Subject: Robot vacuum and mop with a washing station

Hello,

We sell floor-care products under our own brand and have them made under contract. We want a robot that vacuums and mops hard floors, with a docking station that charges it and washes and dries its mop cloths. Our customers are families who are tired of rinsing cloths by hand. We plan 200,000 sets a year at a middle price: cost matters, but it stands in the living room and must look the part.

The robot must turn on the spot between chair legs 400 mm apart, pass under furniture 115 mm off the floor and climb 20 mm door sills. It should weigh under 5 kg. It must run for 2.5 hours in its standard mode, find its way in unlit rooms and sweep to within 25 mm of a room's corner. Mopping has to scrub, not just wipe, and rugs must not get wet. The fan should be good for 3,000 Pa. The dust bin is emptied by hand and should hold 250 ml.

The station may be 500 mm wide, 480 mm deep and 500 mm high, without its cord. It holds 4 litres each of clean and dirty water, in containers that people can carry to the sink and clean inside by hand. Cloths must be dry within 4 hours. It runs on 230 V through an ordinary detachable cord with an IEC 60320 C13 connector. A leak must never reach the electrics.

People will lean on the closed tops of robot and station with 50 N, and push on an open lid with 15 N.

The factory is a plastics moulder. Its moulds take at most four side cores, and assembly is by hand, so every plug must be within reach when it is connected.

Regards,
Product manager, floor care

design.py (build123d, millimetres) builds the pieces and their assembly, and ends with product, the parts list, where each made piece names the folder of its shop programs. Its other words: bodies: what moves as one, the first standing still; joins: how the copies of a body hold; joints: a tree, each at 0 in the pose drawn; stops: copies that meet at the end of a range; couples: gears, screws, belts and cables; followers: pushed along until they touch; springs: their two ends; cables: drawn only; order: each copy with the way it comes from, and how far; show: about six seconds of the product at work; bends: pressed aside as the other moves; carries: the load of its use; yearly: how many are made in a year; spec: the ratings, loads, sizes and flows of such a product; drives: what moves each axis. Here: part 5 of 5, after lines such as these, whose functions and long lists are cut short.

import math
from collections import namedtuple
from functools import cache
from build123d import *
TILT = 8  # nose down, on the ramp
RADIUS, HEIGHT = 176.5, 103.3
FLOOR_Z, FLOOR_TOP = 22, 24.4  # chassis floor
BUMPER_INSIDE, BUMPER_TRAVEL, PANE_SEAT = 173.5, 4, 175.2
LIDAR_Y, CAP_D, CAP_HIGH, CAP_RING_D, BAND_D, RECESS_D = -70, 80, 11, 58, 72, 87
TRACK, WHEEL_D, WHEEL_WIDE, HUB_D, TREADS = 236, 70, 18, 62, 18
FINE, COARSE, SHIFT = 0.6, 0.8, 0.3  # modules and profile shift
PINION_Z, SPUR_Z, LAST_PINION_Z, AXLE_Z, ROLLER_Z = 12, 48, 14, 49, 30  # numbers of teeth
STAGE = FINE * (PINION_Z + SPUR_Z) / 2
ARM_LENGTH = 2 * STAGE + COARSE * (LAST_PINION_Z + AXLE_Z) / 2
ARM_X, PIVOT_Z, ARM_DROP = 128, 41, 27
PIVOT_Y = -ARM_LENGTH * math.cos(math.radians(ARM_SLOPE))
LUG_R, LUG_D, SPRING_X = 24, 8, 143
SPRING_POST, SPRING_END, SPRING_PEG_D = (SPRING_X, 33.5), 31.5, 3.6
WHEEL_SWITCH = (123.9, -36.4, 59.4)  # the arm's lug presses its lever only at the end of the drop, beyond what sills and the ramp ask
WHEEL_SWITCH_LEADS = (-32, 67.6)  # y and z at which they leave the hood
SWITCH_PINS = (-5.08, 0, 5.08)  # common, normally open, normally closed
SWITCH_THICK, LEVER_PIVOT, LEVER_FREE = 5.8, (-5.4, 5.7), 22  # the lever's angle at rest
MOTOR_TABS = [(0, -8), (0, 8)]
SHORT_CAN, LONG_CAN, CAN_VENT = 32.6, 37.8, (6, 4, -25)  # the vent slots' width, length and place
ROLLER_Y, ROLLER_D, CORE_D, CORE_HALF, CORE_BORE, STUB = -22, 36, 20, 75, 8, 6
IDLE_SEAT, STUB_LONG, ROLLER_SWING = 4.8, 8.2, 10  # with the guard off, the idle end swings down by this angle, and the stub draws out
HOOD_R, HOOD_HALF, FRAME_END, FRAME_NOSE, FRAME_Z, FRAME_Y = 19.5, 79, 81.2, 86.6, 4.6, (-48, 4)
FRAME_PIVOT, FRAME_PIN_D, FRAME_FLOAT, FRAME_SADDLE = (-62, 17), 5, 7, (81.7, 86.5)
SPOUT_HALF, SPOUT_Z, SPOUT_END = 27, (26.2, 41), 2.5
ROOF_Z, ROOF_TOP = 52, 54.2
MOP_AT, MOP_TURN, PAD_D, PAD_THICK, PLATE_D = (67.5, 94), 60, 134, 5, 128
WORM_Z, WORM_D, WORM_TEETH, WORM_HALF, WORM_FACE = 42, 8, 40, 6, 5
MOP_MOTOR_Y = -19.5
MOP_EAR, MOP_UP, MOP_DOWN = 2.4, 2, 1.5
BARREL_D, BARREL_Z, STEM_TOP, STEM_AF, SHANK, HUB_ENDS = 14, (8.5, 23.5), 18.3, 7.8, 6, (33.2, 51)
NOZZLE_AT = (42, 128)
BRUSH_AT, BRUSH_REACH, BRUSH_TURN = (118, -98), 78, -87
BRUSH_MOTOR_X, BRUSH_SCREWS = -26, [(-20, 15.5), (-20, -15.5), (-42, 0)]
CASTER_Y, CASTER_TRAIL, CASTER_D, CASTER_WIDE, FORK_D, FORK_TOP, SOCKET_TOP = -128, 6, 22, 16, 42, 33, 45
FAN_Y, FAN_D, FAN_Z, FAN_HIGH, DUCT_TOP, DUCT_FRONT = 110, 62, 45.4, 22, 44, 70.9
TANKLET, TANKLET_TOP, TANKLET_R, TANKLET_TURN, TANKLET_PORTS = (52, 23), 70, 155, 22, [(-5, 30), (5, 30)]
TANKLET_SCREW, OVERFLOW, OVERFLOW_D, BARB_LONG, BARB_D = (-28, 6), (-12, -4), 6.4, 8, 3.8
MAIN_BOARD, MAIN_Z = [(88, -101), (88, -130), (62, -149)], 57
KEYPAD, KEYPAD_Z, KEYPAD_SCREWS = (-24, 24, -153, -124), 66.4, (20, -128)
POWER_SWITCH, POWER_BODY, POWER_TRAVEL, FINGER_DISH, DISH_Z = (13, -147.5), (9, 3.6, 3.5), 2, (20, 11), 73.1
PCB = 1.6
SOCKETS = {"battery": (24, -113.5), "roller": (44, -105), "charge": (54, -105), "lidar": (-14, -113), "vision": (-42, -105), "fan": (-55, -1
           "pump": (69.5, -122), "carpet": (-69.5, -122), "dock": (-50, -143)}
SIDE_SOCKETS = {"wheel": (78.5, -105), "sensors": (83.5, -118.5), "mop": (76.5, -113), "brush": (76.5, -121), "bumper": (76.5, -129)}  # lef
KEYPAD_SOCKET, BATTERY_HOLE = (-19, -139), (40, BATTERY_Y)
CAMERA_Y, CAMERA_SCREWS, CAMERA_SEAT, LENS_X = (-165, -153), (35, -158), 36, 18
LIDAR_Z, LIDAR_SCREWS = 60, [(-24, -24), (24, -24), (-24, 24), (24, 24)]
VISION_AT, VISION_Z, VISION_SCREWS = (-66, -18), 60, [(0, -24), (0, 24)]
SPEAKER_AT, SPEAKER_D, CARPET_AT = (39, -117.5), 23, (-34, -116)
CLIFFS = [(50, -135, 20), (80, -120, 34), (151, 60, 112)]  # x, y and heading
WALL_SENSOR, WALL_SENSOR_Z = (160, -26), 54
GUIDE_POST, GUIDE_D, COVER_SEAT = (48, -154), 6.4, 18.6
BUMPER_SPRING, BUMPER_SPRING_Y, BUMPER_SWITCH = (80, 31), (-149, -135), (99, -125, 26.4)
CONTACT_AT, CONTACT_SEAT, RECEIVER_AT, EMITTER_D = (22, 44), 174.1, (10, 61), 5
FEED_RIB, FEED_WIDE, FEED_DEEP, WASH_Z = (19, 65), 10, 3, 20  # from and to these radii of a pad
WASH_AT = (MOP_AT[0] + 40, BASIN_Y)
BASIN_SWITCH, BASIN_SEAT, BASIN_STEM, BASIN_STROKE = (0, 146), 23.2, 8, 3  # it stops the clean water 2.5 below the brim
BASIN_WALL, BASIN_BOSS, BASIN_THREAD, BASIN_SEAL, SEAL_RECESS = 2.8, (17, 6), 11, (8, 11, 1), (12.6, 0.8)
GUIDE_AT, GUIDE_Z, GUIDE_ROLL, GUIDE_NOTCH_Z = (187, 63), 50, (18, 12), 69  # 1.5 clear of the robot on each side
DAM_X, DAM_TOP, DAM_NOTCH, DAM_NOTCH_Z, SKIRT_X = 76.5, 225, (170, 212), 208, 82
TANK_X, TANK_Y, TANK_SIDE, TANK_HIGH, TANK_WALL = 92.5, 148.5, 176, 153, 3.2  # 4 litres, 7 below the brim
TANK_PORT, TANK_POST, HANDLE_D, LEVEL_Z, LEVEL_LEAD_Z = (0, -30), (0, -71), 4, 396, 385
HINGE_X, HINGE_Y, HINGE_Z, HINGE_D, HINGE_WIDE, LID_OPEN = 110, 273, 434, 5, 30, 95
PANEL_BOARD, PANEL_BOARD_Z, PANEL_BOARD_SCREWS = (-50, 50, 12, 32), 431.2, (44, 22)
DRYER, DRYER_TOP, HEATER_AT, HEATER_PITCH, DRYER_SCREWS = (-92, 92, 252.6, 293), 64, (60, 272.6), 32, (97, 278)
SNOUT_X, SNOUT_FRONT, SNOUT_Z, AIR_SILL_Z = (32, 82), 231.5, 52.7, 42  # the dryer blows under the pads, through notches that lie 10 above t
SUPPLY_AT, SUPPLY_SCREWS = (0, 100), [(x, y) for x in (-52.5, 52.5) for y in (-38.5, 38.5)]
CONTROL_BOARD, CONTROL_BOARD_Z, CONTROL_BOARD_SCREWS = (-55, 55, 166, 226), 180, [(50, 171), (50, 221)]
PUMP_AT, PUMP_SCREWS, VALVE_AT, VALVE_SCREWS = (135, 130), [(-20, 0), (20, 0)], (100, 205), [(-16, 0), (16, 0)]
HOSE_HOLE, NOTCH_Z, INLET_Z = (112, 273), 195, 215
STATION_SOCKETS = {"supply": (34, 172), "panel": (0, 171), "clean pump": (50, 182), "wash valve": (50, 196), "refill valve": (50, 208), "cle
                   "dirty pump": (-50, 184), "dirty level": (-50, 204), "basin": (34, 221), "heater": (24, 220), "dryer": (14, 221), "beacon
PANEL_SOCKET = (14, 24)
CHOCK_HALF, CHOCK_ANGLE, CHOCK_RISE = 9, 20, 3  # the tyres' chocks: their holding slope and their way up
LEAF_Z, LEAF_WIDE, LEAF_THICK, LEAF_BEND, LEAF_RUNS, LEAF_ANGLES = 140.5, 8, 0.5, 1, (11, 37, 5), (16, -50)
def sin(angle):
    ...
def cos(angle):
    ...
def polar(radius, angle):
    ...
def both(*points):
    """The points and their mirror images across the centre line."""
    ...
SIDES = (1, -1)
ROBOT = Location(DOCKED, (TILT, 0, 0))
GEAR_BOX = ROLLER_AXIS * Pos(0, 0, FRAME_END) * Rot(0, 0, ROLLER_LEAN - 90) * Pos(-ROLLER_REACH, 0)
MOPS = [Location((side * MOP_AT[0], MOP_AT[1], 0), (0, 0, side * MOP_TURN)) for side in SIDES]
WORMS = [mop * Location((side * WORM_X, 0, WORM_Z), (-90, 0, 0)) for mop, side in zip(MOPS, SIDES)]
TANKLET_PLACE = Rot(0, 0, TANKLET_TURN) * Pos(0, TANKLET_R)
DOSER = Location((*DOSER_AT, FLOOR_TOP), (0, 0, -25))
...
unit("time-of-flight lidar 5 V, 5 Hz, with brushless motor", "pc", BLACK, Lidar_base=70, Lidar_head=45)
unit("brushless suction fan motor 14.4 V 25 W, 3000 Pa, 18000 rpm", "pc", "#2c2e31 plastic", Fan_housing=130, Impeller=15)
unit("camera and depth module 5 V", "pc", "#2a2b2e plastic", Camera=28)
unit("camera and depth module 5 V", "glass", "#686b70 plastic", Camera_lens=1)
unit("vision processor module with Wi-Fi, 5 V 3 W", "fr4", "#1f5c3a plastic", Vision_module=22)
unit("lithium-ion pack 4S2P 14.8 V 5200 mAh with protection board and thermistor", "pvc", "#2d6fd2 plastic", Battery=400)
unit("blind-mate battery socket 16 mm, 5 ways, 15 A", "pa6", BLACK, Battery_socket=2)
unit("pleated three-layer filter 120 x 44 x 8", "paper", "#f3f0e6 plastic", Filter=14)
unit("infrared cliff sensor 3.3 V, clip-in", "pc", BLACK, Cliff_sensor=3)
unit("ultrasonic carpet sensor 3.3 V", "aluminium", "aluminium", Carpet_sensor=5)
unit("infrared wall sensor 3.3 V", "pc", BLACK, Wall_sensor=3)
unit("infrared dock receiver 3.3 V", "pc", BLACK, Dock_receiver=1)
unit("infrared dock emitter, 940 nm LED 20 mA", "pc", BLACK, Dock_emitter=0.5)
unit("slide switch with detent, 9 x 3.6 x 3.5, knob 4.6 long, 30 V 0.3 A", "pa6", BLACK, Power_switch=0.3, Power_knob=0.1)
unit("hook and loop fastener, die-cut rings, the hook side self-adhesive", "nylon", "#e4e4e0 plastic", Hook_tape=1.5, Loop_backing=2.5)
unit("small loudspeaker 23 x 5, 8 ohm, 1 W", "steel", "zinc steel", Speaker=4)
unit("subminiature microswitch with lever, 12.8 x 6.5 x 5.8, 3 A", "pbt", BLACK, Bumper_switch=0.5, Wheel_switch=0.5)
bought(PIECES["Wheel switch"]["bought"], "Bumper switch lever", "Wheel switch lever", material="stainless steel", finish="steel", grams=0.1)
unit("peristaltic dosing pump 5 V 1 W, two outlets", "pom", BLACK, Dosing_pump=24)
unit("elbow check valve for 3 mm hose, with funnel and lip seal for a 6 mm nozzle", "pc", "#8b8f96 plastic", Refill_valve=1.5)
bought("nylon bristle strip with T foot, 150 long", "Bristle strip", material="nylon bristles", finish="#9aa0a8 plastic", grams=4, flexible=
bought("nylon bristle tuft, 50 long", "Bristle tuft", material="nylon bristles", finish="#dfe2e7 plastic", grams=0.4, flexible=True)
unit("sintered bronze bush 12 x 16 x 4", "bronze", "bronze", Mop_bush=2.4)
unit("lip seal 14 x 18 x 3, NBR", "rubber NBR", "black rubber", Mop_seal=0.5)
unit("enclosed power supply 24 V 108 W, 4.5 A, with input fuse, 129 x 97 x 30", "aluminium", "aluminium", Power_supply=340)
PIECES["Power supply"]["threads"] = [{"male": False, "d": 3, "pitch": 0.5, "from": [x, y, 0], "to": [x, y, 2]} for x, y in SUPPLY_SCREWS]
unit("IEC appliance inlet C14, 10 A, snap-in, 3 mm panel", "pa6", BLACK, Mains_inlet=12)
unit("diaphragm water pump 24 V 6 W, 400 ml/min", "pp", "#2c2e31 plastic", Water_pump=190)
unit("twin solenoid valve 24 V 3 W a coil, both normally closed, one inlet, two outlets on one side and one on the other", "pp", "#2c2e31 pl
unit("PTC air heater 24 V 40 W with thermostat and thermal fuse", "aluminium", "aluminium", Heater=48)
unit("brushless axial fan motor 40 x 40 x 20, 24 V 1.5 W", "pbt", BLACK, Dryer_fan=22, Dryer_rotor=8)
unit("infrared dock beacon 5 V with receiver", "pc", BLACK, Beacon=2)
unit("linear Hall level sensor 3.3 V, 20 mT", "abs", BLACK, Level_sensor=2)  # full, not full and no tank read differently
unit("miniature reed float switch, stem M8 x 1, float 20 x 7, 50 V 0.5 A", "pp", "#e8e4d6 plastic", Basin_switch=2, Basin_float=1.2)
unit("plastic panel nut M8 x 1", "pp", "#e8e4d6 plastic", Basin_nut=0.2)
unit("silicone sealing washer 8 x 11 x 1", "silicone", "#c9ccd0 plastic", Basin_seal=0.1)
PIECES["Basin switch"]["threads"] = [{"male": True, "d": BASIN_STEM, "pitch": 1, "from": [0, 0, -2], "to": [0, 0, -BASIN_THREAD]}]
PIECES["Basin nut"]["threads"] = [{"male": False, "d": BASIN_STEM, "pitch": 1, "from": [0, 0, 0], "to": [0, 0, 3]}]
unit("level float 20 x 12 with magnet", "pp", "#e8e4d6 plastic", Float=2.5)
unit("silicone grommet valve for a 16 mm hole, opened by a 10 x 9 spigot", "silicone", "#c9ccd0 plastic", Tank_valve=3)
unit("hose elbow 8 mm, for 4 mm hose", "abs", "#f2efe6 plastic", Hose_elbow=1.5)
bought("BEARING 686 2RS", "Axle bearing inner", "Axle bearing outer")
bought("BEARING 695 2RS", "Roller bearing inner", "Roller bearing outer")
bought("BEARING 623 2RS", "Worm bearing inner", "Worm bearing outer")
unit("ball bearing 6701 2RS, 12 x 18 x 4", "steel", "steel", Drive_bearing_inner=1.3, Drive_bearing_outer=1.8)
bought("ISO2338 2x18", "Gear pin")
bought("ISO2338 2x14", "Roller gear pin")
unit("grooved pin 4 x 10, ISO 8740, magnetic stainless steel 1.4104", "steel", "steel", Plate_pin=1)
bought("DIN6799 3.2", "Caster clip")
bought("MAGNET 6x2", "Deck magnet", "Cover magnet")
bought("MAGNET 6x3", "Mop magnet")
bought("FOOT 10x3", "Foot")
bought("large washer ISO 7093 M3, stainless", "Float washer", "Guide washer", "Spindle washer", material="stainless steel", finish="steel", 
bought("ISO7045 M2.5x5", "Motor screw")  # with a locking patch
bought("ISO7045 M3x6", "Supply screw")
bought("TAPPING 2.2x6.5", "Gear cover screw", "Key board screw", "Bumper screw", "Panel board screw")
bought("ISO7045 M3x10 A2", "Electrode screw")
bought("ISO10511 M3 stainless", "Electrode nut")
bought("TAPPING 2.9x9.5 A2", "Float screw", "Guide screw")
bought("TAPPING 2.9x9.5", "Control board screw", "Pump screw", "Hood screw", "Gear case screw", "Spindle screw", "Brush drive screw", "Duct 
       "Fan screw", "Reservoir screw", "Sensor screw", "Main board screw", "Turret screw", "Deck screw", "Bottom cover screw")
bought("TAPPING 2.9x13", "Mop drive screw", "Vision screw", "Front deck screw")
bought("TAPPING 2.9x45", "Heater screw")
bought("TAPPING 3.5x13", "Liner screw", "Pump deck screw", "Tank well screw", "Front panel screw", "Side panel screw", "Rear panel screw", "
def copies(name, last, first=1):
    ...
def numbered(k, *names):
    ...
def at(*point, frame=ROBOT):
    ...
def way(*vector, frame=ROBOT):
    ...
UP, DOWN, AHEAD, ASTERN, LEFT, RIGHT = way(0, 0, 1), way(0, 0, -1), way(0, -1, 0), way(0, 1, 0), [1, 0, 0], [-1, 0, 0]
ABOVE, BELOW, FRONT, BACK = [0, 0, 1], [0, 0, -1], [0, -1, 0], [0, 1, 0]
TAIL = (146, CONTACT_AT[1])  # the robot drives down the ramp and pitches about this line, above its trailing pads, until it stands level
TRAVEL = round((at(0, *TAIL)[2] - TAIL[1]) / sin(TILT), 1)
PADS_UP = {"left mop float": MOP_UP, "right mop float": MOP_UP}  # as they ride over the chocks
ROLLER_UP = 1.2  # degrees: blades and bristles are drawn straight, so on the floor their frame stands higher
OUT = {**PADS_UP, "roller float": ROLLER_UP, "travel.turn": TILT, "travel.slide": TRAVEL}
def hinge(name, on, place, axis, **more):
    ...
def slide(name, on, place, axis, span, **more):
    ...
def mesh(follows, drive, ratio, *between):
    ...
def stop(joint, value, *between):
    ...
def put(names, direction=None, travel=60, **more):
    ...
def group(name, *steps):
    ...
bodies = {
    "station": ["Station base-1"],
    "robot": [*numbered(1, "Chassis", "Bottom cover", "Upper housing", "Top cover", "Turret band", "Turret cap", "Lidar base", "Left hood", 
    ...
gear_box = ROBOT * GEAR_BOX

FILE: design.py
joints = [
    # The robot is free, and its wheels take it anywhere; this joint is only its way out of the station
    {"name": "travel", "type": "turn-slide", "on": "station", "moves": "robot", "at": at(0, *TAIL), "axis": AHEAD, "about": RIGHT,
     "range": {"slide": [0, TRAVEL], "turn": [0, TILT]}, "after": {**PADS_UP, "travel.turn": TILT}, "lifts_off": True, "comes_out": True,
     "holds_by": ["Tyre-1", "Station base-1"]},
    slide("bumper", "robot", at(*GUIDE_POST, 20), ASTERN, [0, BUMPER_TRAVEL]),
    hinge("lidar", "robot", at(0, LIDAR_Y, LIDAR_Z + 9), UP),
    hinge("fan", "robot", at(0, FAN_Y, FAN_Z + 16), UP),
    hinge("caster swivel", "robot", at(0, CASTER_Y, FORK_TOP + 6), UP, holds_by="load"),
    hinge("caster wheel", "caster swivel", at(0, CASTER_Y + CASTER_TRAIL, CASTER_D / 2), LEFT),
    hinge("roller float", "robot", at(0, *FRAME_PIVOT), LEFT, range=[0, FRAME_FLOAT]),
    hinge("roller", "roller float", at(0, ROLLER_Y, ROLLER_D / 2), LEFT),
    hinge("roller idler", "roller float", at(STAGE, 0, 8, frame=gear_box), LEFT),
    hinge("roller rotor", "roller float", at(0, 0, 0, frame=gear_box), LEFT),
    hinge("lid", "station", [0, HINGE_Y, HINGE_Z], RIGHT, range=[0, LID_OPEN], holds_by="hand"),
    hinge("dryer", "station", [*HEATER_AT, DRYER_TOP + 28], ABOVE),
    slide("basin float", "station", [*BASIN_SWITCH, BASIN_SEAT + 5], ABOVE, [0, BASIN_STROKE], holds_by="load"),
    slide("power", "robot", at(*POWER_SWITCH, KEYPAD_Z + PCB + 2), LEFT, [0, POWER_TRAVEL], holds_by=["Power switch-1", "Power knob-1"]),
]
couples = [mesh("roller idler", "roller", -ROLLER_Z / LAST_PINION_Z, "Second gear-3", "Roller gear-1"),
           mesh("roller rotor", "roller idler", -SPUR_Z / PINION_Z, "Motor pinion-3", "Second gear-3")]
drives = [{"joint": "roller", "by": ["Roller motor-1", "Roller motor shaft-1"], "rated": 0.07, "peak": 0.25, "speed": 7200},
          {"joint": "lidar", "by": ["Lidar base-1", "Lidar head-1"], "rated": 0.003, "peak": 0.008, "speed": 1800},
          {"joint": "fan", "by": ["Fan housing-1", "Impeller-1"], "rated": 0.01, "peak": 0.02, "speed": 108000},
          {"joint": "dryer", "by": ["Dryer fan-1", "Dryer rotor-1"], "rated": 0.001, "peak": 0.002, "speed": 36000}]
stops = [stop("bumper", 0, "Bumper strip-1", "Chassis-1"), stop("bumper", BUMPER_TRAVEL, "Bumper strip-1", "Chassis-1"),
         stop("roller float", 0, "Roller frame-1", "Bottom cover-1"), stop("roller float", FRAME_FLOAT, "Roller frame-1", "Chassis-1"),
         stop("lid", 0, "Station lid-1", "Side panel-1"), stop("lid", LID_OPEN, "Station lid-1", "Rear strip-1")]
joins = [["Nose bezel-1", "Bumper-1", "glue"], ["Nose pane-1", "Nose bezel-1", "glue"], ["Turret cap-1", "Turret band-1", "weld"], ["Speaker-1", "Chassis-1", "glue"],
         ["Battery socket-1", "Chassis-1", "glue"],
         ["Caster stem-1", "Caster fork-1", "press"], ["Caster pin-1", "Caster fork-1", "press"], ["Caster clip-1", "Caster stem-1", "snap"],
         ["Roller guard-1", "Roller frame-1", "snap"], ["Bellows-1", "Suction port-1", "glue"], ["Drive cap-1", "Roller core-1", "press"], ["Idle cap-1", "Roller core-1", "press"],
         ["Drive bearing inner-1", "Roller gear-1", "press"], ["Drive bearing outer-1", "Roller gear case-1", "press"],
         ["Power switch-1", "Key board-1", "solder"], ["Dock emitter-1", "Upper housing-1", "glue"],
         ["Roller bearing inner-1", "Idle cap-1", "press"], ["Roller gear pin-1", "Roller gear case-1", "press"], ["Motor pinion-3", "Roller motor shaft-1", "press"],
         ["Bin lid-1", "Dust bin-1", "snap"], ["Bin gasket-1", "Fan duct-1", "glue"], ["Fan gasket-1", "Fan duct-1", "glue"], ["Muffler-1", "Fan housing-1", "glue"],
         ["Reservoir lid-1", "Reservoir-1", "weld"], ["Refill valve-1", "Chassis-1", "glue"], ["Carpet sensor-1", "Chassis-1", "glue"],
         ["Strainer-1", "Station base-1", "rests"], ["Dust bin-1", "Chassis-1", "rests"], ["Refill spout-1", "Bay liner-1", "glue"], ["Beacon-1", "Bay liner-1", "glue"],
         ["Mains inlet-1", "Rear panel-1", "snap"], ["Inlet riser-1", "Tank valve-2", "press"],
         *[[sensor, "Chassis-1", "snap"] for sensor in copies("Cliff sensor", 6)], *[[elbow, "Station base-1", "glue"] for elbow in copies("Hose elbow", 3)],
         *[[elbow, "Tank well-1", "glue"] for elbow in copies("Hose elbow", 5, 4)],
         *[join for k in range(1, 5) for join in ([f"Deck magnet-{k}", "Upper housing-1", "glue"], [f"Cover magnet-{k}", "Top cover-1", "glue"],
                                                  [f"Cover magnet-{k}", f"Deck magnet-{k}", "magnet"])],
         *[[foot, "Station base-1", "glue"] for foot in copies("Foot", 6)]]
bends = [["Bellows-1", "Roller frame-1"],  # its collar is bonded round the frame's spout and rises with it
         ["Refill spout-1", "Refill valve-1"], ["Refill spout-1", "Upper housing-1"],
         *map(list, zip(copies("Electrode", 2), copies("Charging contact", 2)))]
springs, followers, modules = [], [], []

for k, (side, name, arm, mop, worm, tank) in enumerate(zip(SIDES, ("left", "right"), ARM_PLACES, MOPS, WORMS, TANKS), 1):
    def own(*names):
        return numbered(k, *names)

    def two(piece):
        return copies(piece, 2 * k, 2 * k - 1)

    def three(piece):
        return copies(piece, 3 * k, 3 * k - 2)

    case, cover, hood, mop_case, mop_lid = (f"{name.title()} {piece}-1" for piece in ("arm", "arm cover", "hood", "mop case", "mop lid"))
    outward, inward, along_worm = [side, 0, 0], [-side, 0, 0], way(0, 0, 1, frame=ROBOT * worm)
    inner, outer, bushes = two("Axle bearing inner"), two("Axle bearing outer"), two("Mop bush")
    bodies.update({
        f"{name} arm": [case, cover, *own("Wheel motor"), *two("Gear pin"), *outer, *two("Motor screw"), *three("Gear cover screw")],
        f"{name} wheel": [*own("Axle", "Axle gear", "Wheel hub", "Tyre"), *inner],
        f"{name} second gear": own("Second gear"),
        f"{name} first gear": own("First gear"),
        f"{name} wheel rotor": own("Wheel motor shaft", "Motor pinion"),
        f"{name} mop": own("Worm wheel", "Mop spring"),
        f"{name} mop float": own("Mop spindle", "Spindle washer", "Spindle screw", "Mop magnet", "Mop plate", "Plate pin", "Mop pad", "Loop backing", "Hook tape"),
        f"{name} mop rotor": own("Mop motor shaft", "Worm", "Worm bearing inner"),
        f"{name} brush": [*own("Brush shaft", "Brush hub"), *three("Bristle tuft")],
        f"{name} guide roller": own("Guide roller"),
        f"{name} tank handle": own("Tank handle"),
        f"{name} float": own("Float"),
        f"{name} bumper switch": own("Bumper switch lever"),
        f"{name} wheel switch": own("Wheel switch lever"),
    })
    joints += [
        hinge(f"{name} arm", "robot", at(0, 0, -10, frame=arm), RIGHT, range=[0, ARM_DROP], lifted=True, after=OUT),
        hinge(f"{name} wheel", f"{name} arm", at(ARM_LENGTH, 0, 2, frame=arm), LEFT),
        hinge(f"{name} second gear", f"{name} arm", at(2 * STAGE, 0, 12, frame=arm), LEFT),
        hinge(f"{name} first gear", f"{name} arm", at(STAGE, 0, 7, frame=arm), LEFT),
        hinge(f"{name} wheel rotor", f"{name} arm", at(0, 0, 0, frame=arm), LEFT),
        hinge(f"{name} mop", "robot", at(0, 0, WORM_Z, frame=ROBOT * mop), UP),
        slide(f"{name} mop float", f"{name} mop", at(0, 0, WORM_Z, frame=ROBOT * mop), UP, [-MOP_DOWN, MOP_UP]),
        hinge(f"{name} mop rotor", "robot", at(0, 0, MOP_MOTOR_Y, frame=ROBOT * worm), along_worm),
        hinge(f"{name} brush", "robot", at(side * BRUSH_AT[0], BRUSH_AT[1], FLOOR_TOP + 5), UP),
        hinge(f"{name} guide roller", "station", [side * GUIDE_AT[0], GUIDE_AT[1], GUIDE_Z + 6], ABOVE),
        hinge(f"{name} tank handle", "station", at(0, 0, TANK_EAR_Z, frame=tank), way(-1, 0, 0, frame=tank), range=[0, round(180 - 2 * HANDLE_REST, 1)], holds_by="hand", after={"lid": LID_OPEN}),
        slide(f"{name} float", "station", at(0, 0, 6, frame=FLOATS[k - 1]), ABOVE, [0, FLOAT_POST - FLOAT_HIGH], holds_by="load"),
        hinge(f"{name} bumper switch", "robot", at(0, 0, SWITCH_THICK / 2, frame=BUMPER_LEVERS[k - 1]), way(0, 0, -1, frame=BUMPER_LEVERS[k - 1]), range=[0, LEVER_FREE]),
        hinge(f"{name} wheel switch", "robot", at(0, 0, SWITCH_THICK / 2, frame=WHEEL_LEVERS[k - 1]), way(0, 0, -1, frame=WHEEL_LEVERS[k - 1]), range=[0, LEVER_FREE]),
    ]
    couples += [
        mesh(f"{name} second gear", f"{name} wheel", -AXLE_Z / LAST_PINION_Z, *own("Second gear", "Axle gear")),
        mesh(f"{name} first gear", f"{name} second gear", -SPUR_Z / PINION_Z, *own("First gear", "Second gear")),
        mesh(f"{name} wheel rotor", f"{name} first gear", -SPUR_Z / PINION_Z, *own("Motor pinion", "First gear")),
        mesh(f"{name} mop rotor", f"{name} mop", -side * WORM_TEETH, *own("Worm", "Worm wheel")),
    ]
    drives += [
        {"joint": f"{name} wheel", "by": own("Wheel motor", "Wheel motor shaft"), "rated": 0.35, "peak": 1.2, "speed": 480},
        {"joint": f"{name} mop", "by": own("Mop motor", "Mop motor shaft"), "rated": 0.17, "peak": 0.6, "speed": 1080},
        {"joint": f"{name} brush", "by": own("Brush drive", "Brush shaft"), "rated": 0.03, "peak": 0.1, "speed": 900},
    ]
    stops += [stop(f"{name} arm", 0, case, hood), stop(f"{name} arm", ARM_DROP, case, hood),
              stop(f"{name} mop float", -MOP_DOWN, *own("Spindle washer", "Worm wheel")), stop(f"{name} mop float", MOP_UP, f"Mop spindle-{k}", mop_case)]
    spring_x, spring_z = side * BUMPER_SPRING[0], BUMPER_SPRING[1]
    springs += [
        {"copy": f"Wheel spring-{k}", "from": [f"{name} arm", at(side * SPRING_X, SPRING_START, SPRING_PEG.Z)], "to": ["robot", at(side * SPRING_X, SPRING_END, SPRING_PEG.Z)]},
        {"copy": f"Bumper spring-{k}", "from": ["bumper", at(spring_x, BUMPER_SPRING_Y[0], spring_z)], "to": ["robot", at(spring_x, BUMPER_SPRING_Y[1], spring_z)]},
        {"copy": f"Mop spring-{k}", "from": [f"{name} mop float", at(0, 0, BARREL_Z[1], frame=ROBOT * mop)], "to": [f"{name} mop", at(0, 0, HUB_ENDS[0], frame=ROBOT * mop)]},
    ]
    followers += [{"joint": f"{name} bumper switch", "between": [f"Bumper switch lever-{k}", "Bumper-1"], "toward": -1},
                  {"joint": f"{name} wheel switch", "between": [f"Wheel switch lever-{k}", case], "toward": -1}]
    joins += [
        *[[pin, case, "press"] for pin in two("Gear pin") + outer], *[[race, f"Axle-{k}", "press"] for race in inner],
        [*own("Axle", "Axle gear"), "press"], [*own("Axle", "Wheel hub"), "press"], [*own("Tyre", "Wheel hub"), "overmould"], [*own("Motor pinion", "Wheel motor shaft"), "press"],
        [f"Wheel switch-{k}", hood, "glue"], [f"Bumper switch-{k}", "Chassis-1", "glue"], [f"Flank pane-{k}", "Bumper-1", "glue"],
        [bushes[0], mop_case, "press"], [bushes[1], mop_lid, "press"], [f"Mop seal-{k}", mop_case, "press"],
        [*own("Worm", "Mop motor shaft"), "press"], [*own("Mop magnet", "Mop spindle"), "glue"], [*own("Plate pin", "Mop plate"), "press"], [*own("Plate pin", "Mop magnet"), "magnet"],
        [*own("Worm bearing inner", "Worm"), "press"], [*own("Hook tape", "Mop plate"), "glue"], [*own("Mop pad", "Loop backing"), "sew"],
        [*own("Brush hub", "Brush shaft"), "press"], *[[f"Brush hub-{k}", tuft, "overmould"] for tuft in three("Bristle tuft")],
        [f"Charging contact-{k}", "Upper housing-1", "press"], [f"Dock receiver-{k}", "Upper housing-1", "glue"],
        [*own("Tank valve", "Water tank"), "press"], [*own("Tank lid", "Water tank"), "snap"], [*own("Tank seal", "Tank lid"), "glue"],
        [f"Water tank-{k}", "Tank well-1", "rests"], [f"Level sensor-{k}", "Tank well-1", "glue"],
    ]
    float_way = ABOVE if side > 0 else BELOW
    float_steps = [put(own(piece), float_way, 30) for piece in ("Float", "Float washer", "Float screw")]
    modules += [
        group(f"{name} wheel", put(own("Wheel hub")), put(own("Tyre"), in_place="poured")),  # injected over the hub
        group(f"{name} axle", put(own("Axle gear")), put(own("Axle"), outward)),
        group(f"{name} arm", put(case), put(two("Gear pin"), outward), put([inner[0], outer[0]], inward), put([inner[1], outer[1]], outward),
              put(own("Wheel motor", "Wheel motor shaft"), inward), put(two("Motor screw"), outward), put(own("Motor pinion"), outward), put(own("First gear"), outward),
              put(own("Second gear"), outward), put(f"@{name} axle", outward), put(f"@{name} wheel", inward), put(cover, outward), put(three("Gear cover screw"), outward)),
        group(f"{name} hood", put(hood), put(own("Wheel switch", "Wheel switch lever"), DOWN)),
        group(f"{name} worm", put(own("Mop motor", "Mop motor shaft")), put(own("Worm"), along_worm), put(own("Worm bearing inner", "Worm bearing outer"), along_worm)),
        group(f"{name} mop lid", put(mop_lid), put(bushes[1], DOWN)),
        group(f"{name} spindle", put(own("Mop spindle")), put(own("Mop magnet"), DOWN), put(own("Mop spring"), UP)),
        group(f"{name} mop drive", put(mop_case), put(bushes[0], UP), put(own("Mop seal"), DOWN), put(f"@{name} worm", UP),
              put(own("Worm wheel"), UP, 30, lead=round(math.pi * COARSE * WORM_TEETH * WORM_D / COARSE), at=at(0, 0, WORM_Z, frame=ROBOT * mop)), put(f"@{name} mop lid", UP),
              put(f"@{name} spindle", DOWN), put(own("Spindle washer"), UP), put(own("Spindle screw"), UP)),
        group(f"{name} cloth", put(own("Mop pad")), put(own("Loop backing"), UP)),
        group(f"{name} pad", put(own("Mop plate")), put(own("Plate pin"), UP), put(own("Hook tape"), DOWN), put(f"@{name} cloth", DOWN)),
        group(f"{name} brush", put(three("Bristle tuft")), put(own("Brush hub"), in_place="poured")),  # injected over the tufts
        group(f"{name} tank lid", put(own("Tank lid")), put(own("Tank seal"), BELOW), *(float_steps if side < 0 else [])),
        group(f"{name} tank", put(own("Water tank")), put(own("Tank valve"), BELOW), *(float_steps if side > 0 else [put("Inlet riser-1", ABOVE)]),
              put(f"@{name} tank lid", ABOVE), put(own("Tank handle"), ABOVE)),
    ]

order = [
    *modules,
    group("caster", put("Caster fork-1"), put("Caster stem-1", UP), put("Caster wheel-1", DOWN), put("Caster pin-1", LEFT)),
    group("roller", put("Roller core-1"), put(copies("Roller blade", 2) + copies("Bristle strip", 2), LEFT, 170), put("Drive cap-1", LEFT), put("Idle cap-1", RIGHT),
          put(["Roller bearing inner-1", "Roller bearing outer-1"], RIGHT)),
    group("port", put("Suction port-1"), put("Bellows-1", AHEAD)),
    group("roller unit", put("Roller frame-1"), put("@port", ASTERN), put("Roller gear case-1", LEFT), put(copies("Gear case screw", 2), LEFT),
          put(["Roller motor-1", "Roller motor shaft-1"], RIGHT), put(copies("Motor screw", 6, 5), LEFT), put("Roller gear pin-1", LEFT), put(["Drive bearing inner-1", "Drive bearing outer-1"], LEFT),
          put("Roller gear-1", LEFT), put("Second gear-3", LEFT), put("Motor pinion-3", LEFT), put("Roller gear cover-1", LEFT), put(copies("Gear cover screw", 9, 7), LEFT)),
    group("key board", put("Key board-1"), put(["Power switch-1", "Power knob-1"], UP)),
    group("bumper", put("Bumper-1"), put("Nose pane-1", AHEAD), put("Nose bezel-1", AHEAD), put("Flank pane-1", LEFT), put("Flank pane-2", RIGHT)),
    group("duct", put("Fan duct-1"), put("Bin gasket-1", AHEAD), put("Fan gasket-1", UP)),
    group("fan", put(["Fan housing-1", "Impeller-1"]), put("Muffler-1", way(1, 0, 0, frame=ROBOT * FAN_OUTLET))),
    group("reservoir", put("Reservoir-1"), put("Reservoir lid-1", UP)),
    group("upper housing", put("Upper housing-1"), put("Turret band-1", DOWN), put(copies("Turret screw", 4), DOWN), put("Turret cap-1", UP), put("@key board", DOWN),
          put(copies("Key board screw", 2), DOWN), put(copies("Deck magnet", 4), UP), put([*copies("Charging contact", 2), *copies("Dock receiver", 2), "Dock emitter-1"], ASTERN)),
    group("bin", put("Dust bin-1"), put("Filter-1", UP), put("Bin lid-1", UP)),
    group("top cover", put("Top cover-1"), put(copies("Cover magnet", 4), DOWN)),
    group("robot", put("Chassis-1"), put([*copies("Cliff sensor", 6), "Carpet sensor-1", "Speaker-1", "Battery socket-1"], UP), put(numbered(1, "Bumper switch", "Bumper switch lever"), UP), put(numbered(2, "Bumper switch", "Bumper switch lever"), UP),
          put("@caster", DOWN), put("Caster clip-1", way(-1, 0, 0), 12), put(["@left arm", "@right arm"], UP, 90), put(copies("Wheel spring", 2), UP), put(["@left hood", "@right hood"], UP), put(copies("Hood screw", 6), UP),
          put(["@left mop drive", "@right mop drive"], UP, 80), put(copies("Mop drive screw", 8), UP), put(numbered(1, "Brush drive", "Brush shaft"), UP), put(numbered(2, "Brush drive", "Brush shaft"), UP),
          put(copies("Brush drive screw", 6), UP), put(["@duct", "Dosing pump-1", "@reservoir", "Refill valve-1"], UP), put(copies("Duct screw", 4), UP), put("Reservoir screw-1", DOWN), put("@fan", UP), put(copies("Fan screw", 3), UP),
          put(["Camera-1", *copies("Camera lens", 2)], UP), put(["Lidar base-1", "Lidar head-1"], UP), put([*copies("Wall sensor", 2), "Vision module-1"], UP), put(copies("Sensor screw", 8), UP),
          put("Heat spreader-1", UP), put(copies("Vision screw", 2), UP), put("@bumper", AHEAD), put(copies("Bumper spring", 2), UP),
          put("Main board-1", UP), put(copies("Main board screw", 2), UP),
          put("Bumper strip-1", DOWN), put(copies("Bumper screw", 4), DOWN), put(["@roller unit", "Battery-1"], DOWN, 80), put("Bottom cover-1", DOWN), put(copies("Bottom cover screw", 9), DOWN),
          put("@upper housing", UP, 90), put(copies("Deck screw", 6) + copies("Front deck screw", 2), UP),  # once the roller motor is plugged into the main board
          put("@roller", turn={"at": at(CORE_HALF + STUB_LONG - 1.6, ROLLER_Y, ROLLER_D / 2), "axis": AHEAD, "angle": ROLLER_SWING},  # as the owner changes it
              path=[way(-STUB * cos(ROLLER_SWING), 0, -STUB * sin(ROLLER_SWING)), way(0, 0, -60)]),
          put(["Roller guard-1", "@left brush", "@right brush", "@left pad", "@right pad"], DOWN), put("@bin", UP), put("@top cover", UP)),
    group("base", put("Station base-1"), put(copies("Foot", 6) + copies("Hose elbow", 3), BELOW), put("Basin seal-1", ABOVE), put(["Basin switch-1", "Basin float-1"], ABOVE), put("Basin nut-1", BELOW),
          put(["Strainer-1", *copies("Guide roller", 2)], ABOVE), put(copies("Guide washer", 2), ABOVE), put(copies("Guide screw", 2), ABOVE)),
    group("liner", put("Bay liner-1"), put([*copies("Electrode", 2), "Refill spout-1"], FRONT), put(copies("Electrode screw", 2), way(0, 0, 1, frame=LEAVES[0])),
          put(copies("Electrode nut", 2), way(0, 0, -1, frame=LEAVES[0])), put("Beacon-1", BACK)),
    group("dryer", put("Dryer duct-1"), put("Heater-1", ABOVE), put(["Dryer fan-1", "Dryer rotor-1"], ABOVE), put(copies("Heater screw", 2), ABOVE)),
    group("pump deck", put("Pump deck-1"), put(["Power supply-1", "Control board-1", "Water valve-1", *copies("Water pump", 2)], ABOVE, 110), put(copies("Supply screw", 4), BELOW),
          put(copies("Control board screw", 4) + copies("Pump screw", 6), ABOVE, 110)),
    group("control strip", put("Control strip-1"), put("Panel board-1", BELOW), put(copies("Panel board screw", 2), BELOW)),
    group("tank well", put("Tank well-1"), put(["Level sensor-1", *copies("Hose elbow", 5, 4)], BELOW), put("Level sensor-2", LEFT), put("@control strip", ABOVE), put(copies("Control strip screw", 4), BELOW)),
    group("rear panel", put("Rear panel-1"), put("Mains inlet-1", BACK)),
    put("@base"), put("@liner", ABOVE, 160), put("@dryer", BACK), put(copies("Liner screw", 8), ABOVE), put("@pump deck", ABOVE), put(copies("Pump deck screw", 4), ABOVE, 110),
    put("Front panel-1", FRONT), put("Side panel-1", LEFT), put("Side panel-2", RIGHT),
    put(copies("Front panel screw", 2), BACK, 20), put(copies("Side panel screw", 2), RIGHT, 20), put(copies("Side panel screw", 4, 3), LEFT, 20),
    put("@tank well", ABOVE, 200),  # 150 above its place, its hoses and leads are plugged through the open back
    put(copies("Tank well screw", 4), ABOVE, 20),
    put(copies("Front panel screw", 4, 3), BACK, 20), put(copies("Side panel screw", 6, 5), RIGHT, 20), put(copies("Side panel screw", 8, 7), LEFT, 20),
    put(["@left tank", "@right tank"], ABOVE, 190), put("Station lid-1", ABOVE), put("Rear strip-1", ABOVE), put(copies("Rear strip screw", 6), BELOW, 20),
    put("@rear panel", BACK), put(copies("Rear panel screw", 4), BACK), put("@robot", path=[way(0, *polar(10, 180 - CHOCK_ANGLE)), way(0, -TRAVEL - 40, 0)]),
]


def working(seconds, clock, distance=0, pitch=0, drop=0, pads=0, **more):
    roll = math.degrees(distance / (WHEEL_D / 2))
    return {"move": {"travel.slide": distance, "travel.turn": pitch, "left wheel": roll, "right wheel": roll, "caster wheel": roll * WHEEL_D / CASTER_D,
                     "left arm": drop, "right arm": drop, "left mop float": pads, "right mop float": pads, "roller float": ROLLER_UP * (distance > 0),
                     "lidar": 500 * clock, "fan": 900 * clock, "roller": -540 * clock,
                     "left mop": -300 * clock, "right mop": 300 * clock, "left brush": -300 * clock, "right brush": 300 * clock, **more}, "seconds": seconds, "steady": True}


show = [working(1, 1), working(0.15, 1.15, 6, 0.9, 0, MOP_UP / 4), working(0.2, 1.35, 18, 0.9, 0, MOP_UP / 2),
        working(0.25, 1.6, 40, 0, 0, MOP_UP), working(1.2, 2.8, 190, 3.8, 8, MOP_UP),
        working(1.2, 4, TRAVEL, TILT), working(0.8, 4.8, TRAVEL, TILT, bumper=BUMPER_TRAVEL),
        working(1.2, 6, TRAVEL, TILT, bumper=0, lid=LID_OPEN, dryer=720)]


# ---- Cables and hoses
RED, DARK, BLUE, BROWN, EARTH, HOSE = "#c0281e rubber", "black rubber", "#2d5fb8 rubber", "#6b4226 rubber", "#8fb42a rubber", "clear"


def lead(d, finish, *corners, frame=ROBOT, on="robot", to=None):
    """A cable along straight runs, with bends of three diameters between them; its last run belongs to the body to."""
    points = [Vector(p) for p in corners]
    runs = [b - a for a, b in zip(points, points[1:])]
    spots = [(points[0], runs[0])]
    for k, (before, after) in enumerate(zip(runs, runs[1:]), 1):
        room = min(before.length * (0.9 if k == 1 else 0.49), after.length * (0.9 if k == len(runs) - 1 else 0.49))
        cut = min(3.1 * d * math.tan(math.radians(before.get_angle(after)) / 2), room)
        spots += [(points[k] - before.normalized() * cut, before), (points[k] + after.normalized() * cut, after)]
    through = [[on, at(*p, frame=frame), way(*run.normalized(), frame=frame)] for p, run in (*spots, (points[-1], runs[-1]))]
    for spot in through[-2:] if to else []:
        spot[0] = to
    return {"d": d, "finish": finish, "through": through}


def twin(d, *corners, ends=((), ()), **more):
    """A red and a black core side by side; ends are the corners of each after they part."""
    points, apart = [Vector(p) for p in corners], Vector(1, 1, 1) * 0.37 * d
    square = lambda run: apart - run.normalized() * apart.dot(run.normalized())
    shifts = [square(points[1] - points[0])] * 2 + [apart] * (len(points) - 2)
    shifts[-2:] = [square(points[-1] - points[-2])] * 2
    return [lead(d, colour, *[p + shift * side for p, shift in zip(points, shifts)], *end, **more) for colour, side, end in zip((RED, DARK), SIDES, ends)]


def spot(place, *point):
    return tuple((place * Pos(*point)).position)


def down_to(point, z):
    """The last corner of a run at height z, and the drop from there."""
    return [(*point[:2], z), point]


def plug(place, z, board=MAIN_Z, aside=0):
    """Up out of a socket to height z."""
    return down_to((place[0] + aside, place[1], board + PCB), z)[::-1]


def channel(side, place, x, z, end, aside=0):
    """From a socket to the rear, between the bin well and the wheel well."""
    return [*plug(place, z, aside=aside), (side * x, -84, z), (side * x, end, z)]


def to_tail(x, z, aside):
    """From the dock socket to a receiver or the emitter in the rear wall."""
    return [*plug(SOCKETS["dock"], z, aside=aside), (-68, -136, z), (-99.2, -84, z), (-99.2, 100, z), (-38, 126, z), (x, 148, z), (x, 158, RECEIVER_AT[1]), (x, RADIUS - 8.9, RECEIVER_AT[1])]


def fixed(d, finish, *corners):
    return lead(d, finish, *corners, frame=STATION, on="station")


def fixed_twin(d, *corners):
    return twin(d, *corners, frame=STATION, on="station")


def control(name, z, aside=0):
    return plug(STATION_SOCKETS[name], z, CONTROL_BOARD_Z, aside)


def outside(x, z, y=272):
    """Through a notch of the pump deck's rear wall."""
    return [(x, 245, z), (x, y, z)]


# Robot rails: battery 14.8 V, 4.7 A at full suction and 12 A with every motor at its peak, through five pins a pole, a 15 A fuse and a 50 A switch that the slide switch opens.
#   5 V 2 A and 3.3 V 0.5 A from the main board, fed by the battery or the dock. The charger needs no controller: 20 V in, 16.8 V 1.6 A out, 0.2 A to wake a flat pack, timer and thermistor.
#   Wheel motors: an H-bridge each, which limits them to 1 A for the gears' sake; one cable with the encoder's cores. Wheel, bumper and cliff signals stop the drives; there is no stop button and no brake.
#   Roller 3 A, mops 2 A and side brushes 0.5 A peak: a low-side switch each on 14.8 V. Fan: 14.8 V 1.7 A, with speed input and tacho. Dosing pump: low-side switch on 5 V.
#   Lidar and vision module: 5 V and a serial line each; camera and speaker hang on the vision module. Cliff, wall, carpet and dock sensors and keys: 3.3 V inputs. Dock emitter: a serial line.
#   The 77 Wh last 2.5 h in the standard mode: fan 7, roller 4, mops 6, wheels 4, side brushes 1 and electronics 6 W. With all drives at their rating they last 1.1 h.
# Station rails: mains 230 V, fused and earthed at the supply; 24 V 4.5 A; 20 V 2 A to the electrodes; 5 V and 3.3 V from the control board.
#   The electrodes carry only a 3 V probe until it finds the robot's resistor; a shunt reads their current. The robot asks for washing, refill and drying through the beacon's receiver.
#   Pumps 0.3 A, wash and refill valves 0.15 A, heater 1.7 A and its fan: a low-side switch each on 24 V. Beacon, level sensors, basin switch and touch keys: 5 V and 3.3 V.
#   The clean pump is pulsed down to 300 ml/min, under the dirty pump's 400; it runs only with the robot docked, both tanks in place and the basin's float down.
# Leads with signal cores are drawn by their two supply cores; their lugs and ties, and the spring clips on the hoses' ends, are left out
SHIELD_Y, SHIELD_Z = VISION_AT[1] - 18, VISION_Z + 2.8
PIN_Y, PIN_TOP = CONTACT_SEAT - 5.5, CONTACT_AT[1] + 2
PUMP_PINS = (SOCKETS["pump"][0] - 0.45, SOCKETS["pump"][1] - 0.75)  # between pins 1 and 2 of its JST ZH socket; pin 3 is empty
cables = [
    lead(3, RED, *plug(SOCKETS["battery"], 69), *down_to((*BATTERY_HOLE, ROOF_TOP + 3), 69)),
    *[lead(1.3, colour, *plug(SOCKETS["roller"], z, aside=pin), (49.5, -92, z), (49.5, -62, z), (41, -52, z), *down_to(spot(GEAR_BOX, *tab, -LONG_CAN - 2.4), z), to="roller float")
      for colour, pin, z, tab in zip((RED, DARK), SIDES, (65, 66.6), MOTOR_TABS)],
    *[lead(1.4, colour, *channel(1, SOCKETS["charge"], x, 70, 112, pin), (76, 147 + pin, 70), (47, 160 + pin, 70), *down_to((pin * CONTACT_AT[0], PIN_Y, PIN_TOP), 70))
      for colour, pin, x in zip((RED, DARK), SIDES, (103, 101))],
    *twin(1.2, *channel(-1, SOCKETS["fan"], 102, 69.6, 88), (-60, FAN_Y, 63), (-FAN_D / 2, FAN_Y, 63)),
    *twin(0.8, *channel(1, PUMP_PINS, 100, 68.2, 112), *down_to(spot(DOSER, 28, 0, 12), 68.2), spot(DOSER, DOSER_BODY[0] / 2, 0, 12)),
    *twin(0.8, (*SOCKETS["lidar"], MAIN_Z + PCB), (-14, -108, 62), (-10, -97.2, 62)),
    *twin(1, *plug(SOCKETS["vision"], 66), (-49.5, -92, 66), (-49.5, -64, 66), (-56, -51, SHIELD_Z), (-56, SHIELD_Y, SHIELD_Z)),
    lead(0.4, "#c98a3c rubber", (-12, CAMERA_Y[1], 51), (-12, -138, 51), (-44, -112, 55.6), (-70, -90, 55.6), (-74, -60, 55.6), (-74, -50, SHIELD_Z), (-74, SHIELD_Y, SHIELD_Z)),
    *twin(0.8, *down_to((SPEAKER_AT[0] - 9, SPEAKER_AT[1], FLOOR_TOP + 2), 55.6)[::-1], (8, -100, 55.6), (8, -30, 55.6), (-20, -8, SHIELD_Z), (VISION_AT[0] + 17, -8, SHIELD_Z)),
    # The upper housing's leads are plugged while it stands tipped up; this loop gives the shortest of them the length for that
    *twin(1, *plug(SOCKETS["keys"], 70.4), (-64, -131, 70.4), (-64, -96, 70.4), (-56, -96, 70.4), (-56, -124, 70.4), (-30, -131, 70.4), (*KEYPAD_SOCKET, KEYPAD_Z + PCB + 0.6)),
    *[core for side, z in zip(SIDES, (68.2, 71.6)) for core in twin(0.8, *to_tail(side * RECEIVER_AT[0], z, -4 * side))],
    *[lead(0.8, colour, *to_tail(1.3 * pin, 69.9 + 0.45 * pin, pin)) for colour, pin in zip((RED, DARK), SIDES)],
    *twin(0.8, *plug(SOCKETS["carpet"], 68), (-79, -142, 68), (-79, -142, 48), *down_to((*CARPET_AT, FLOOR_TOP + 5), 48)),
    # Water: refill valve, reservoir, dosing pump, drip nozzles
    lead(4, HOSE, spot(REFILL, *REFILL_BARB), spot(REFILL * Pos(8, 0), *REFILL_BARB), spot(TANKLET_PLACE, TANKLET[0] / 2 + BARB_LONG, *TANKLET_PORTS[1])),
    lead(4, HOSE, *[spot(TANKLET_PLACE, TANKLET[0] / 2 + x, *TANKLET_PORTS[0]) for x in (BARB_LONG, 15)], (4, 148, TANKLET_PORTS[0][1]), *[spot(DOSER, -DOSER_BODY[0] / 2 - x, *DOSER_INLET) for x in (20, BARB_LONG)]),
    *[lead(4, HOSE, *down_to(spot(DOSER, *barb, DOSER_BODY[2] + BARB_LONG), z)[::-1], *down_to((*nozzle, FLOOR_TOP + BARB_LONG), z))
      for barb, nozzle, z in zip(DOSER_BARBS, both(NOZZLE_AT), (62, 70.6))],
]
for side, name, mop, worm in zip(SIDES, ("left", "right"), MOPS, WORMS):
    socket = {key: (side * x, y) for key, (x, y) in SIDE_SOCKETS.items()}
    encoder = (side * (ARM_X - SHORT_CAN - 2.2), PIVOT_Y, PIVOT_Z + 12)
    cliffs = [(side * x, y, 31) for x, y, _ in CLIFFS]
    notch_y, notch_z = WHEEL_SWITCH_LEADS
    to_wheel_switch = [(side * (WHEEL_SWITCH[0] + pin), notch_y, WHEEL_SWITCH[2] + 3.5) for pin in SWITCH_PINS[::2]]  # a broken lead reads as a dropped wheel
    to_bumper_switch = [down_to((side * (BUMPER_SWITCH[0] + pin), BUMPER_SWITCH[1] + 3.4 - pin / 5, BUMPER_SWITCH[2] + 3.5), 67) for pin in SWITCH_PINS[:2]]
    cables += [
        lead(2.6, DARK, *plug(socket["wheel"], 67, aside=-2), (encoder[0], -88, 67), *down_to(encoder, 67), to=f"{name} arm"),
        *[lead(0.8, colour, *channel(side, socket["wheel"], 103.4, z, notch_y, pin), *down_to(end, z))
          for colour, pin, z, end in zip((DARK, RED), (3, 5), (notch_z, notch_z + 0.9), to_wheel_switch)],
        *twin(1, *plug(socket["brush"], 70), *down_to((side * (BRUSH_AT[0] + BRUSH_MOTOR_X), BRUSH_AT[1], FLOOR_TOP + 28), 70)),
        *twin(0.8, *plug(socket["bumper"], 67), (side * 86, -126, 67), ends=to_bumper_switch),
        *[lead(1.3, colour, *channel(side, socket["mop"], x, 66.4, 50, pin), *down_to(spot(worm, *tab, MOP_MOTOR_Y - SHORT_CAN - 12 - pin), 66.4), spot(worm, *tab, MOP_MOTOR_Y - SHORT_CAN - 4.4))
          for colour, pin, x, tab in zip((RED, DARK), (-1, 1), (101, 103), MOTOR_TABS)],
        *[core for cliff, y, z in zip(cliffs, (-121, -117), (48, 44)) for core in twin(0.8, *plug(socket["sensors"], 66), (side * 95, y, 66), (side * 95, y, z), *down_to(cliff, z))],
        *twin(0.8, *channel(side, socket["sensors"], 100.6, 64.4, 54), *down_to(cliffs[2], 64.4)),
        *twin(0.8, *channel(side, socket["sensors"], 102.8, 64.4, 46), (side * 154.2, 46, 61), (side * 154.2, -18, 61), (side * 158, WALL_SENSOR[1] - 6, 61)),
    ]

supply, pump_z = Pos(*SUPPLY_AT, DECK_FLOOR + TERMINAL_TOP), DECK_FLOOR + PUMP_BARBS[0][1]
valve = [spot(Pos(*VALVE_AT, DECK_FLOOR), *barb, VALVE_BODY[2] + BARB_LONG) for barb in VALVE_BARBS]
pump_inner, pump_outer = ([(side * (PUMP_AT[0] + x), PUMP_AT[1] + PUMP_ENDS[1], pump_z) for side in SIDES] for x, _ in PUMP_BARBS[::-1])
hose_x, hose_y, over_dam = HOSE_HOLE[0], HOSE_HOLE[1] + 5, DAM_NOTCH_Z + 5
MAINS_LANE, MAINS_Y = 29, (271, 258, 244, 229)  # x of the way to the supply; y of the rise, the notch and the loop's two runs
MAINS_LOOPS = [(-50, 223), (-60, 220), (-68, 217)]  # far end and height of live, neutral and earth; the earth goes taut last


def behind_barb(barb, y):
    return [barb, (barb[0], y, barb[2])]


def up_from_floor(x, z):
    """From under the base, round a boss, through the ledge, and up behind the liner."""
    return [(x + math.copysign(8, x), 222, 4), (x, hose_y, 4), (x, hose_y, z)]


def from_elbow(k, run=35):
    return [spot(ELBOWS[k], 0, y, -5) for y in (15, run)]


def tank_hose(k, barb):
    """A loop 300 long, so that it is pushed on and clipped before the tank well comes down."""
    side, ahead = SIDES[k], 78
    return fixed(6, HOSE, *from_elbow(3 + k, TANK_Y - ahead), (side * 172, ahead, 232), (side * 172, 220, 220), *behind_barb(barb, 220)[::-1])


def spare(x, z):
    """A loop of 200 over the dry bay, for the same reason."""
    return [(x, 168, z), (x, 66, z), (x + 10, 66, z), (x + 10, 168, z)]


def mains(colour, pin, terminal, loop):
    """A loop in the dry bay, clear of the low-voltage leads, lets it be plugged on the inlet before the rear panel goes on."""
    x, pin_z, end = -pin[0], INLET_Z + pin[1], spot(supply, *terminal)
    (far, z), (rise, notch, out, back) = loop, MAINS_Y
    return fixed(2.2, colour, (x, INLET_SEAT - INLET_DEEP, pin_z), (x, rise, pin_z), (x, notch, z), (x, out, z), (far, out, z), (far, back, z),
                 (MAINS_LANE, back, z), (MAINS_LANE, end[1], z), *down_to(end, z))


cables += [
    *map(mains, (BROWN, BLUE, EARTH), INLET_PINS, TERMINALS, MAINS_LOOPS),
    *[fixed(2, colour, *control("supply", 203, 2 * pin), *down_to(spot(supply, *terminal), 203)) for colour, pin, terminal in zip((DARK, RED), SIDES, TERMINALS[4:])],
    *[core for side, name in zip(SIDES, ("clean pump", "dirty pump"))
      for core in fixed_twin(1.3, *control(name, over_dam), (side * 88, 178, over_dam), (side * 92, 72, over_dam), (side * PUMP_AT[0], 72, pump_z), (side * PUMP_AT[0], PUMP_AT[1] + PUMP_ENDS[0], pump_z))],
    *[core for name, y in (("wash valve", -4), ("refill valve", 3)) for core in fixed_twin(1, *control(name, over_dam), *down_to((VALVE_AT[0] - 6, VALVE_AT[1] + y, DECK_FLOOR + VALVE_BODY[2]), over_dam))],
    *fixed_twin(0.8, *control("clean level", 240), *spare(40, 240), (66, 189, over_dam + 3), (90, 189, over_dam + 3), (104, TANK_Y + 14, 238), (LEVELS[0].position.X, TANK_Y, 244), spot(LEVELS[0], 0, 0, 4)),
    *fixed_twin(0.8, *control("dirty level", 244), *spare(-50, 244), *outside(-18, 250, 267), (-185, 264.4, 280), (-198.4, 252, 286), (-198, TANK_Y, 286), (-198.4, TANK_Y, LEVEL_LEAD_Z),
                *down_to((LEVELS[1].position.X - 2, TANK_Y, LEVEL_Z), LEVEL_LEAD_Z), spot(LEVELS[1], 0, 0, 0)),
    *fixed_twin(1, *control("panel", 248), *spare(-24, 248), (0, 168, 236), (0, 28, 230), (PANEL_SOCKET[0], 28, 406), (*PANEL_SOCKET, 418), (*PANEL_SOCKET, PANEL_BOARD_Z)),

    *fixed_twin(0.8, *control("basin", 208), *outside(22, 208, 276), (100, 274, 150), (hose_x - 5, 268, 120), (hose_x - 5, 268, 5), (94, 266, 5), (80, 236, 2), *down_to((*BASIN_SWITCH, BASIN_SEAT - BASIN_THREAD), 2)),
    *fixed_twin(1.4, *control("heater", 200), *outside(21, 200), (28, 272, DRYER_TOP + 9), (HEATER_AT[0] - 20, 272, DRYER_TOP + 9)),
    *fixed_twin(1, *control("dryer", 204), *outside(15, 204, 268), (31, 268, DRYER_TOP + 28), (HEATER_AT[0] - 20, 268, DRYER_TOP + 28)),
    *fixed_twin(0.8, *control("beacon", 199), *outside(0, 199, 268), (0, 268, BEACON_HEIGHT), (0, back_wall_y(BEACON_HEIGHT) + 12, BEACON_HEIGHT)),
    *[fixed(1.6, colour, *control("electrodes", 199, 1.25 * side), *outside(2 * side - 12, 199, 268), (x, 268, LEAF_Z), (x, back_wall_y(LEAF_Z) + 9.6, LEAF_Z))
      for colour, side, (x, _) in zip((RED, DARK), SIDES, both(CONTACT_AT))],
    *[tank_hose(k, barb) for k, barb in enumerate(pump_outer)],
    fixed(6, HOSE, *behind_barb(pump_inner[0], 199), (pump_inner[0][0], 199, 236), *down_to(valve[0], 236)),
    fixed(6, HOSE, *from_elbow(1), *up_from_floor(hose_x + 4, 230), *down_to(valve[3], 230)),
    fixed(6, HOSE, *from_elbow(2), (hose_x - 30, 205, 4), *up_from_floor(hose_x - 3, 238), *down_to(valve[2], 238)),
    fixed(6, HOSE, *behind_barb((0, back_wall_y(SPOUT_HEIGHT) + 12, SPOUT_HEIGHT), hose_y), (0, hose_y, 128), (hose_x - 10, hose_y, 172), (hose_x - 10, hose_y, 246), *down_to(valve[1], 246)),
    fixed(6, HOSE, *from_elbow(0), (-hose_x - 10, 190, 4), *up_from_floor(-hose_x, 206)[1:], (-hose_x, 244, 206), *behind_barb(pump_inner[1], 205)[::-1]),
]

product = {
    "name": "Robot vacuum and mop with pad-washing station", "yearly": 200000,
    "pieces": PIECES, "bodies": bodies, "joins": joins, "joints": joints, "drives": drives, "couples": couples,
    "stops": stops, "springs": springs, "followers": followers, "bends": bends, "cables": cables, "order": order, "show": show,
    "carries": [{"on": [tank], "newtons": 40} for tank in copies("Water tank", 2)],  # 4 litres each
    "spec": {"size": [448, 430, 441], "grams": 4300 + 10100, "volts": 230, "watts": 100, "run_hours": 2.5, "hot": {"Heater-1": 90},
             "loads": [{"joint": "lid", "newtons": 15}, {"on": "Station lid-1", "newtons": 50}, {"on": "Top cover-1", "newtons": 50}],
             "flows": [{"of": "air", "in": at(0, ROLLER_Y + HOOD_R + 2, sum(SPOUT_Z) / 2), "out": at(50, 40, 40), "bore": 8},  # from the roller to the filter
                       {"of": "air", "in": [*HEATER_AT, DRYER_TOP - 4], "out": [HEATER_AT[0], SNOUT_FRONT + 1.5, (AIR_SILL_Z + SNOUT_Z) / 2], "bore": 8},  # through the dryer duct into the basin
                       {"of": "water", "in": at(0, 13, -5, frame=ELBOWS[1]), "out": [*WASH_AT, at(0, MOP_AT[1], 0)[2] - FEED_DEEP - 1], "bore": 2}]},  # up a feed rib, to the pad
}
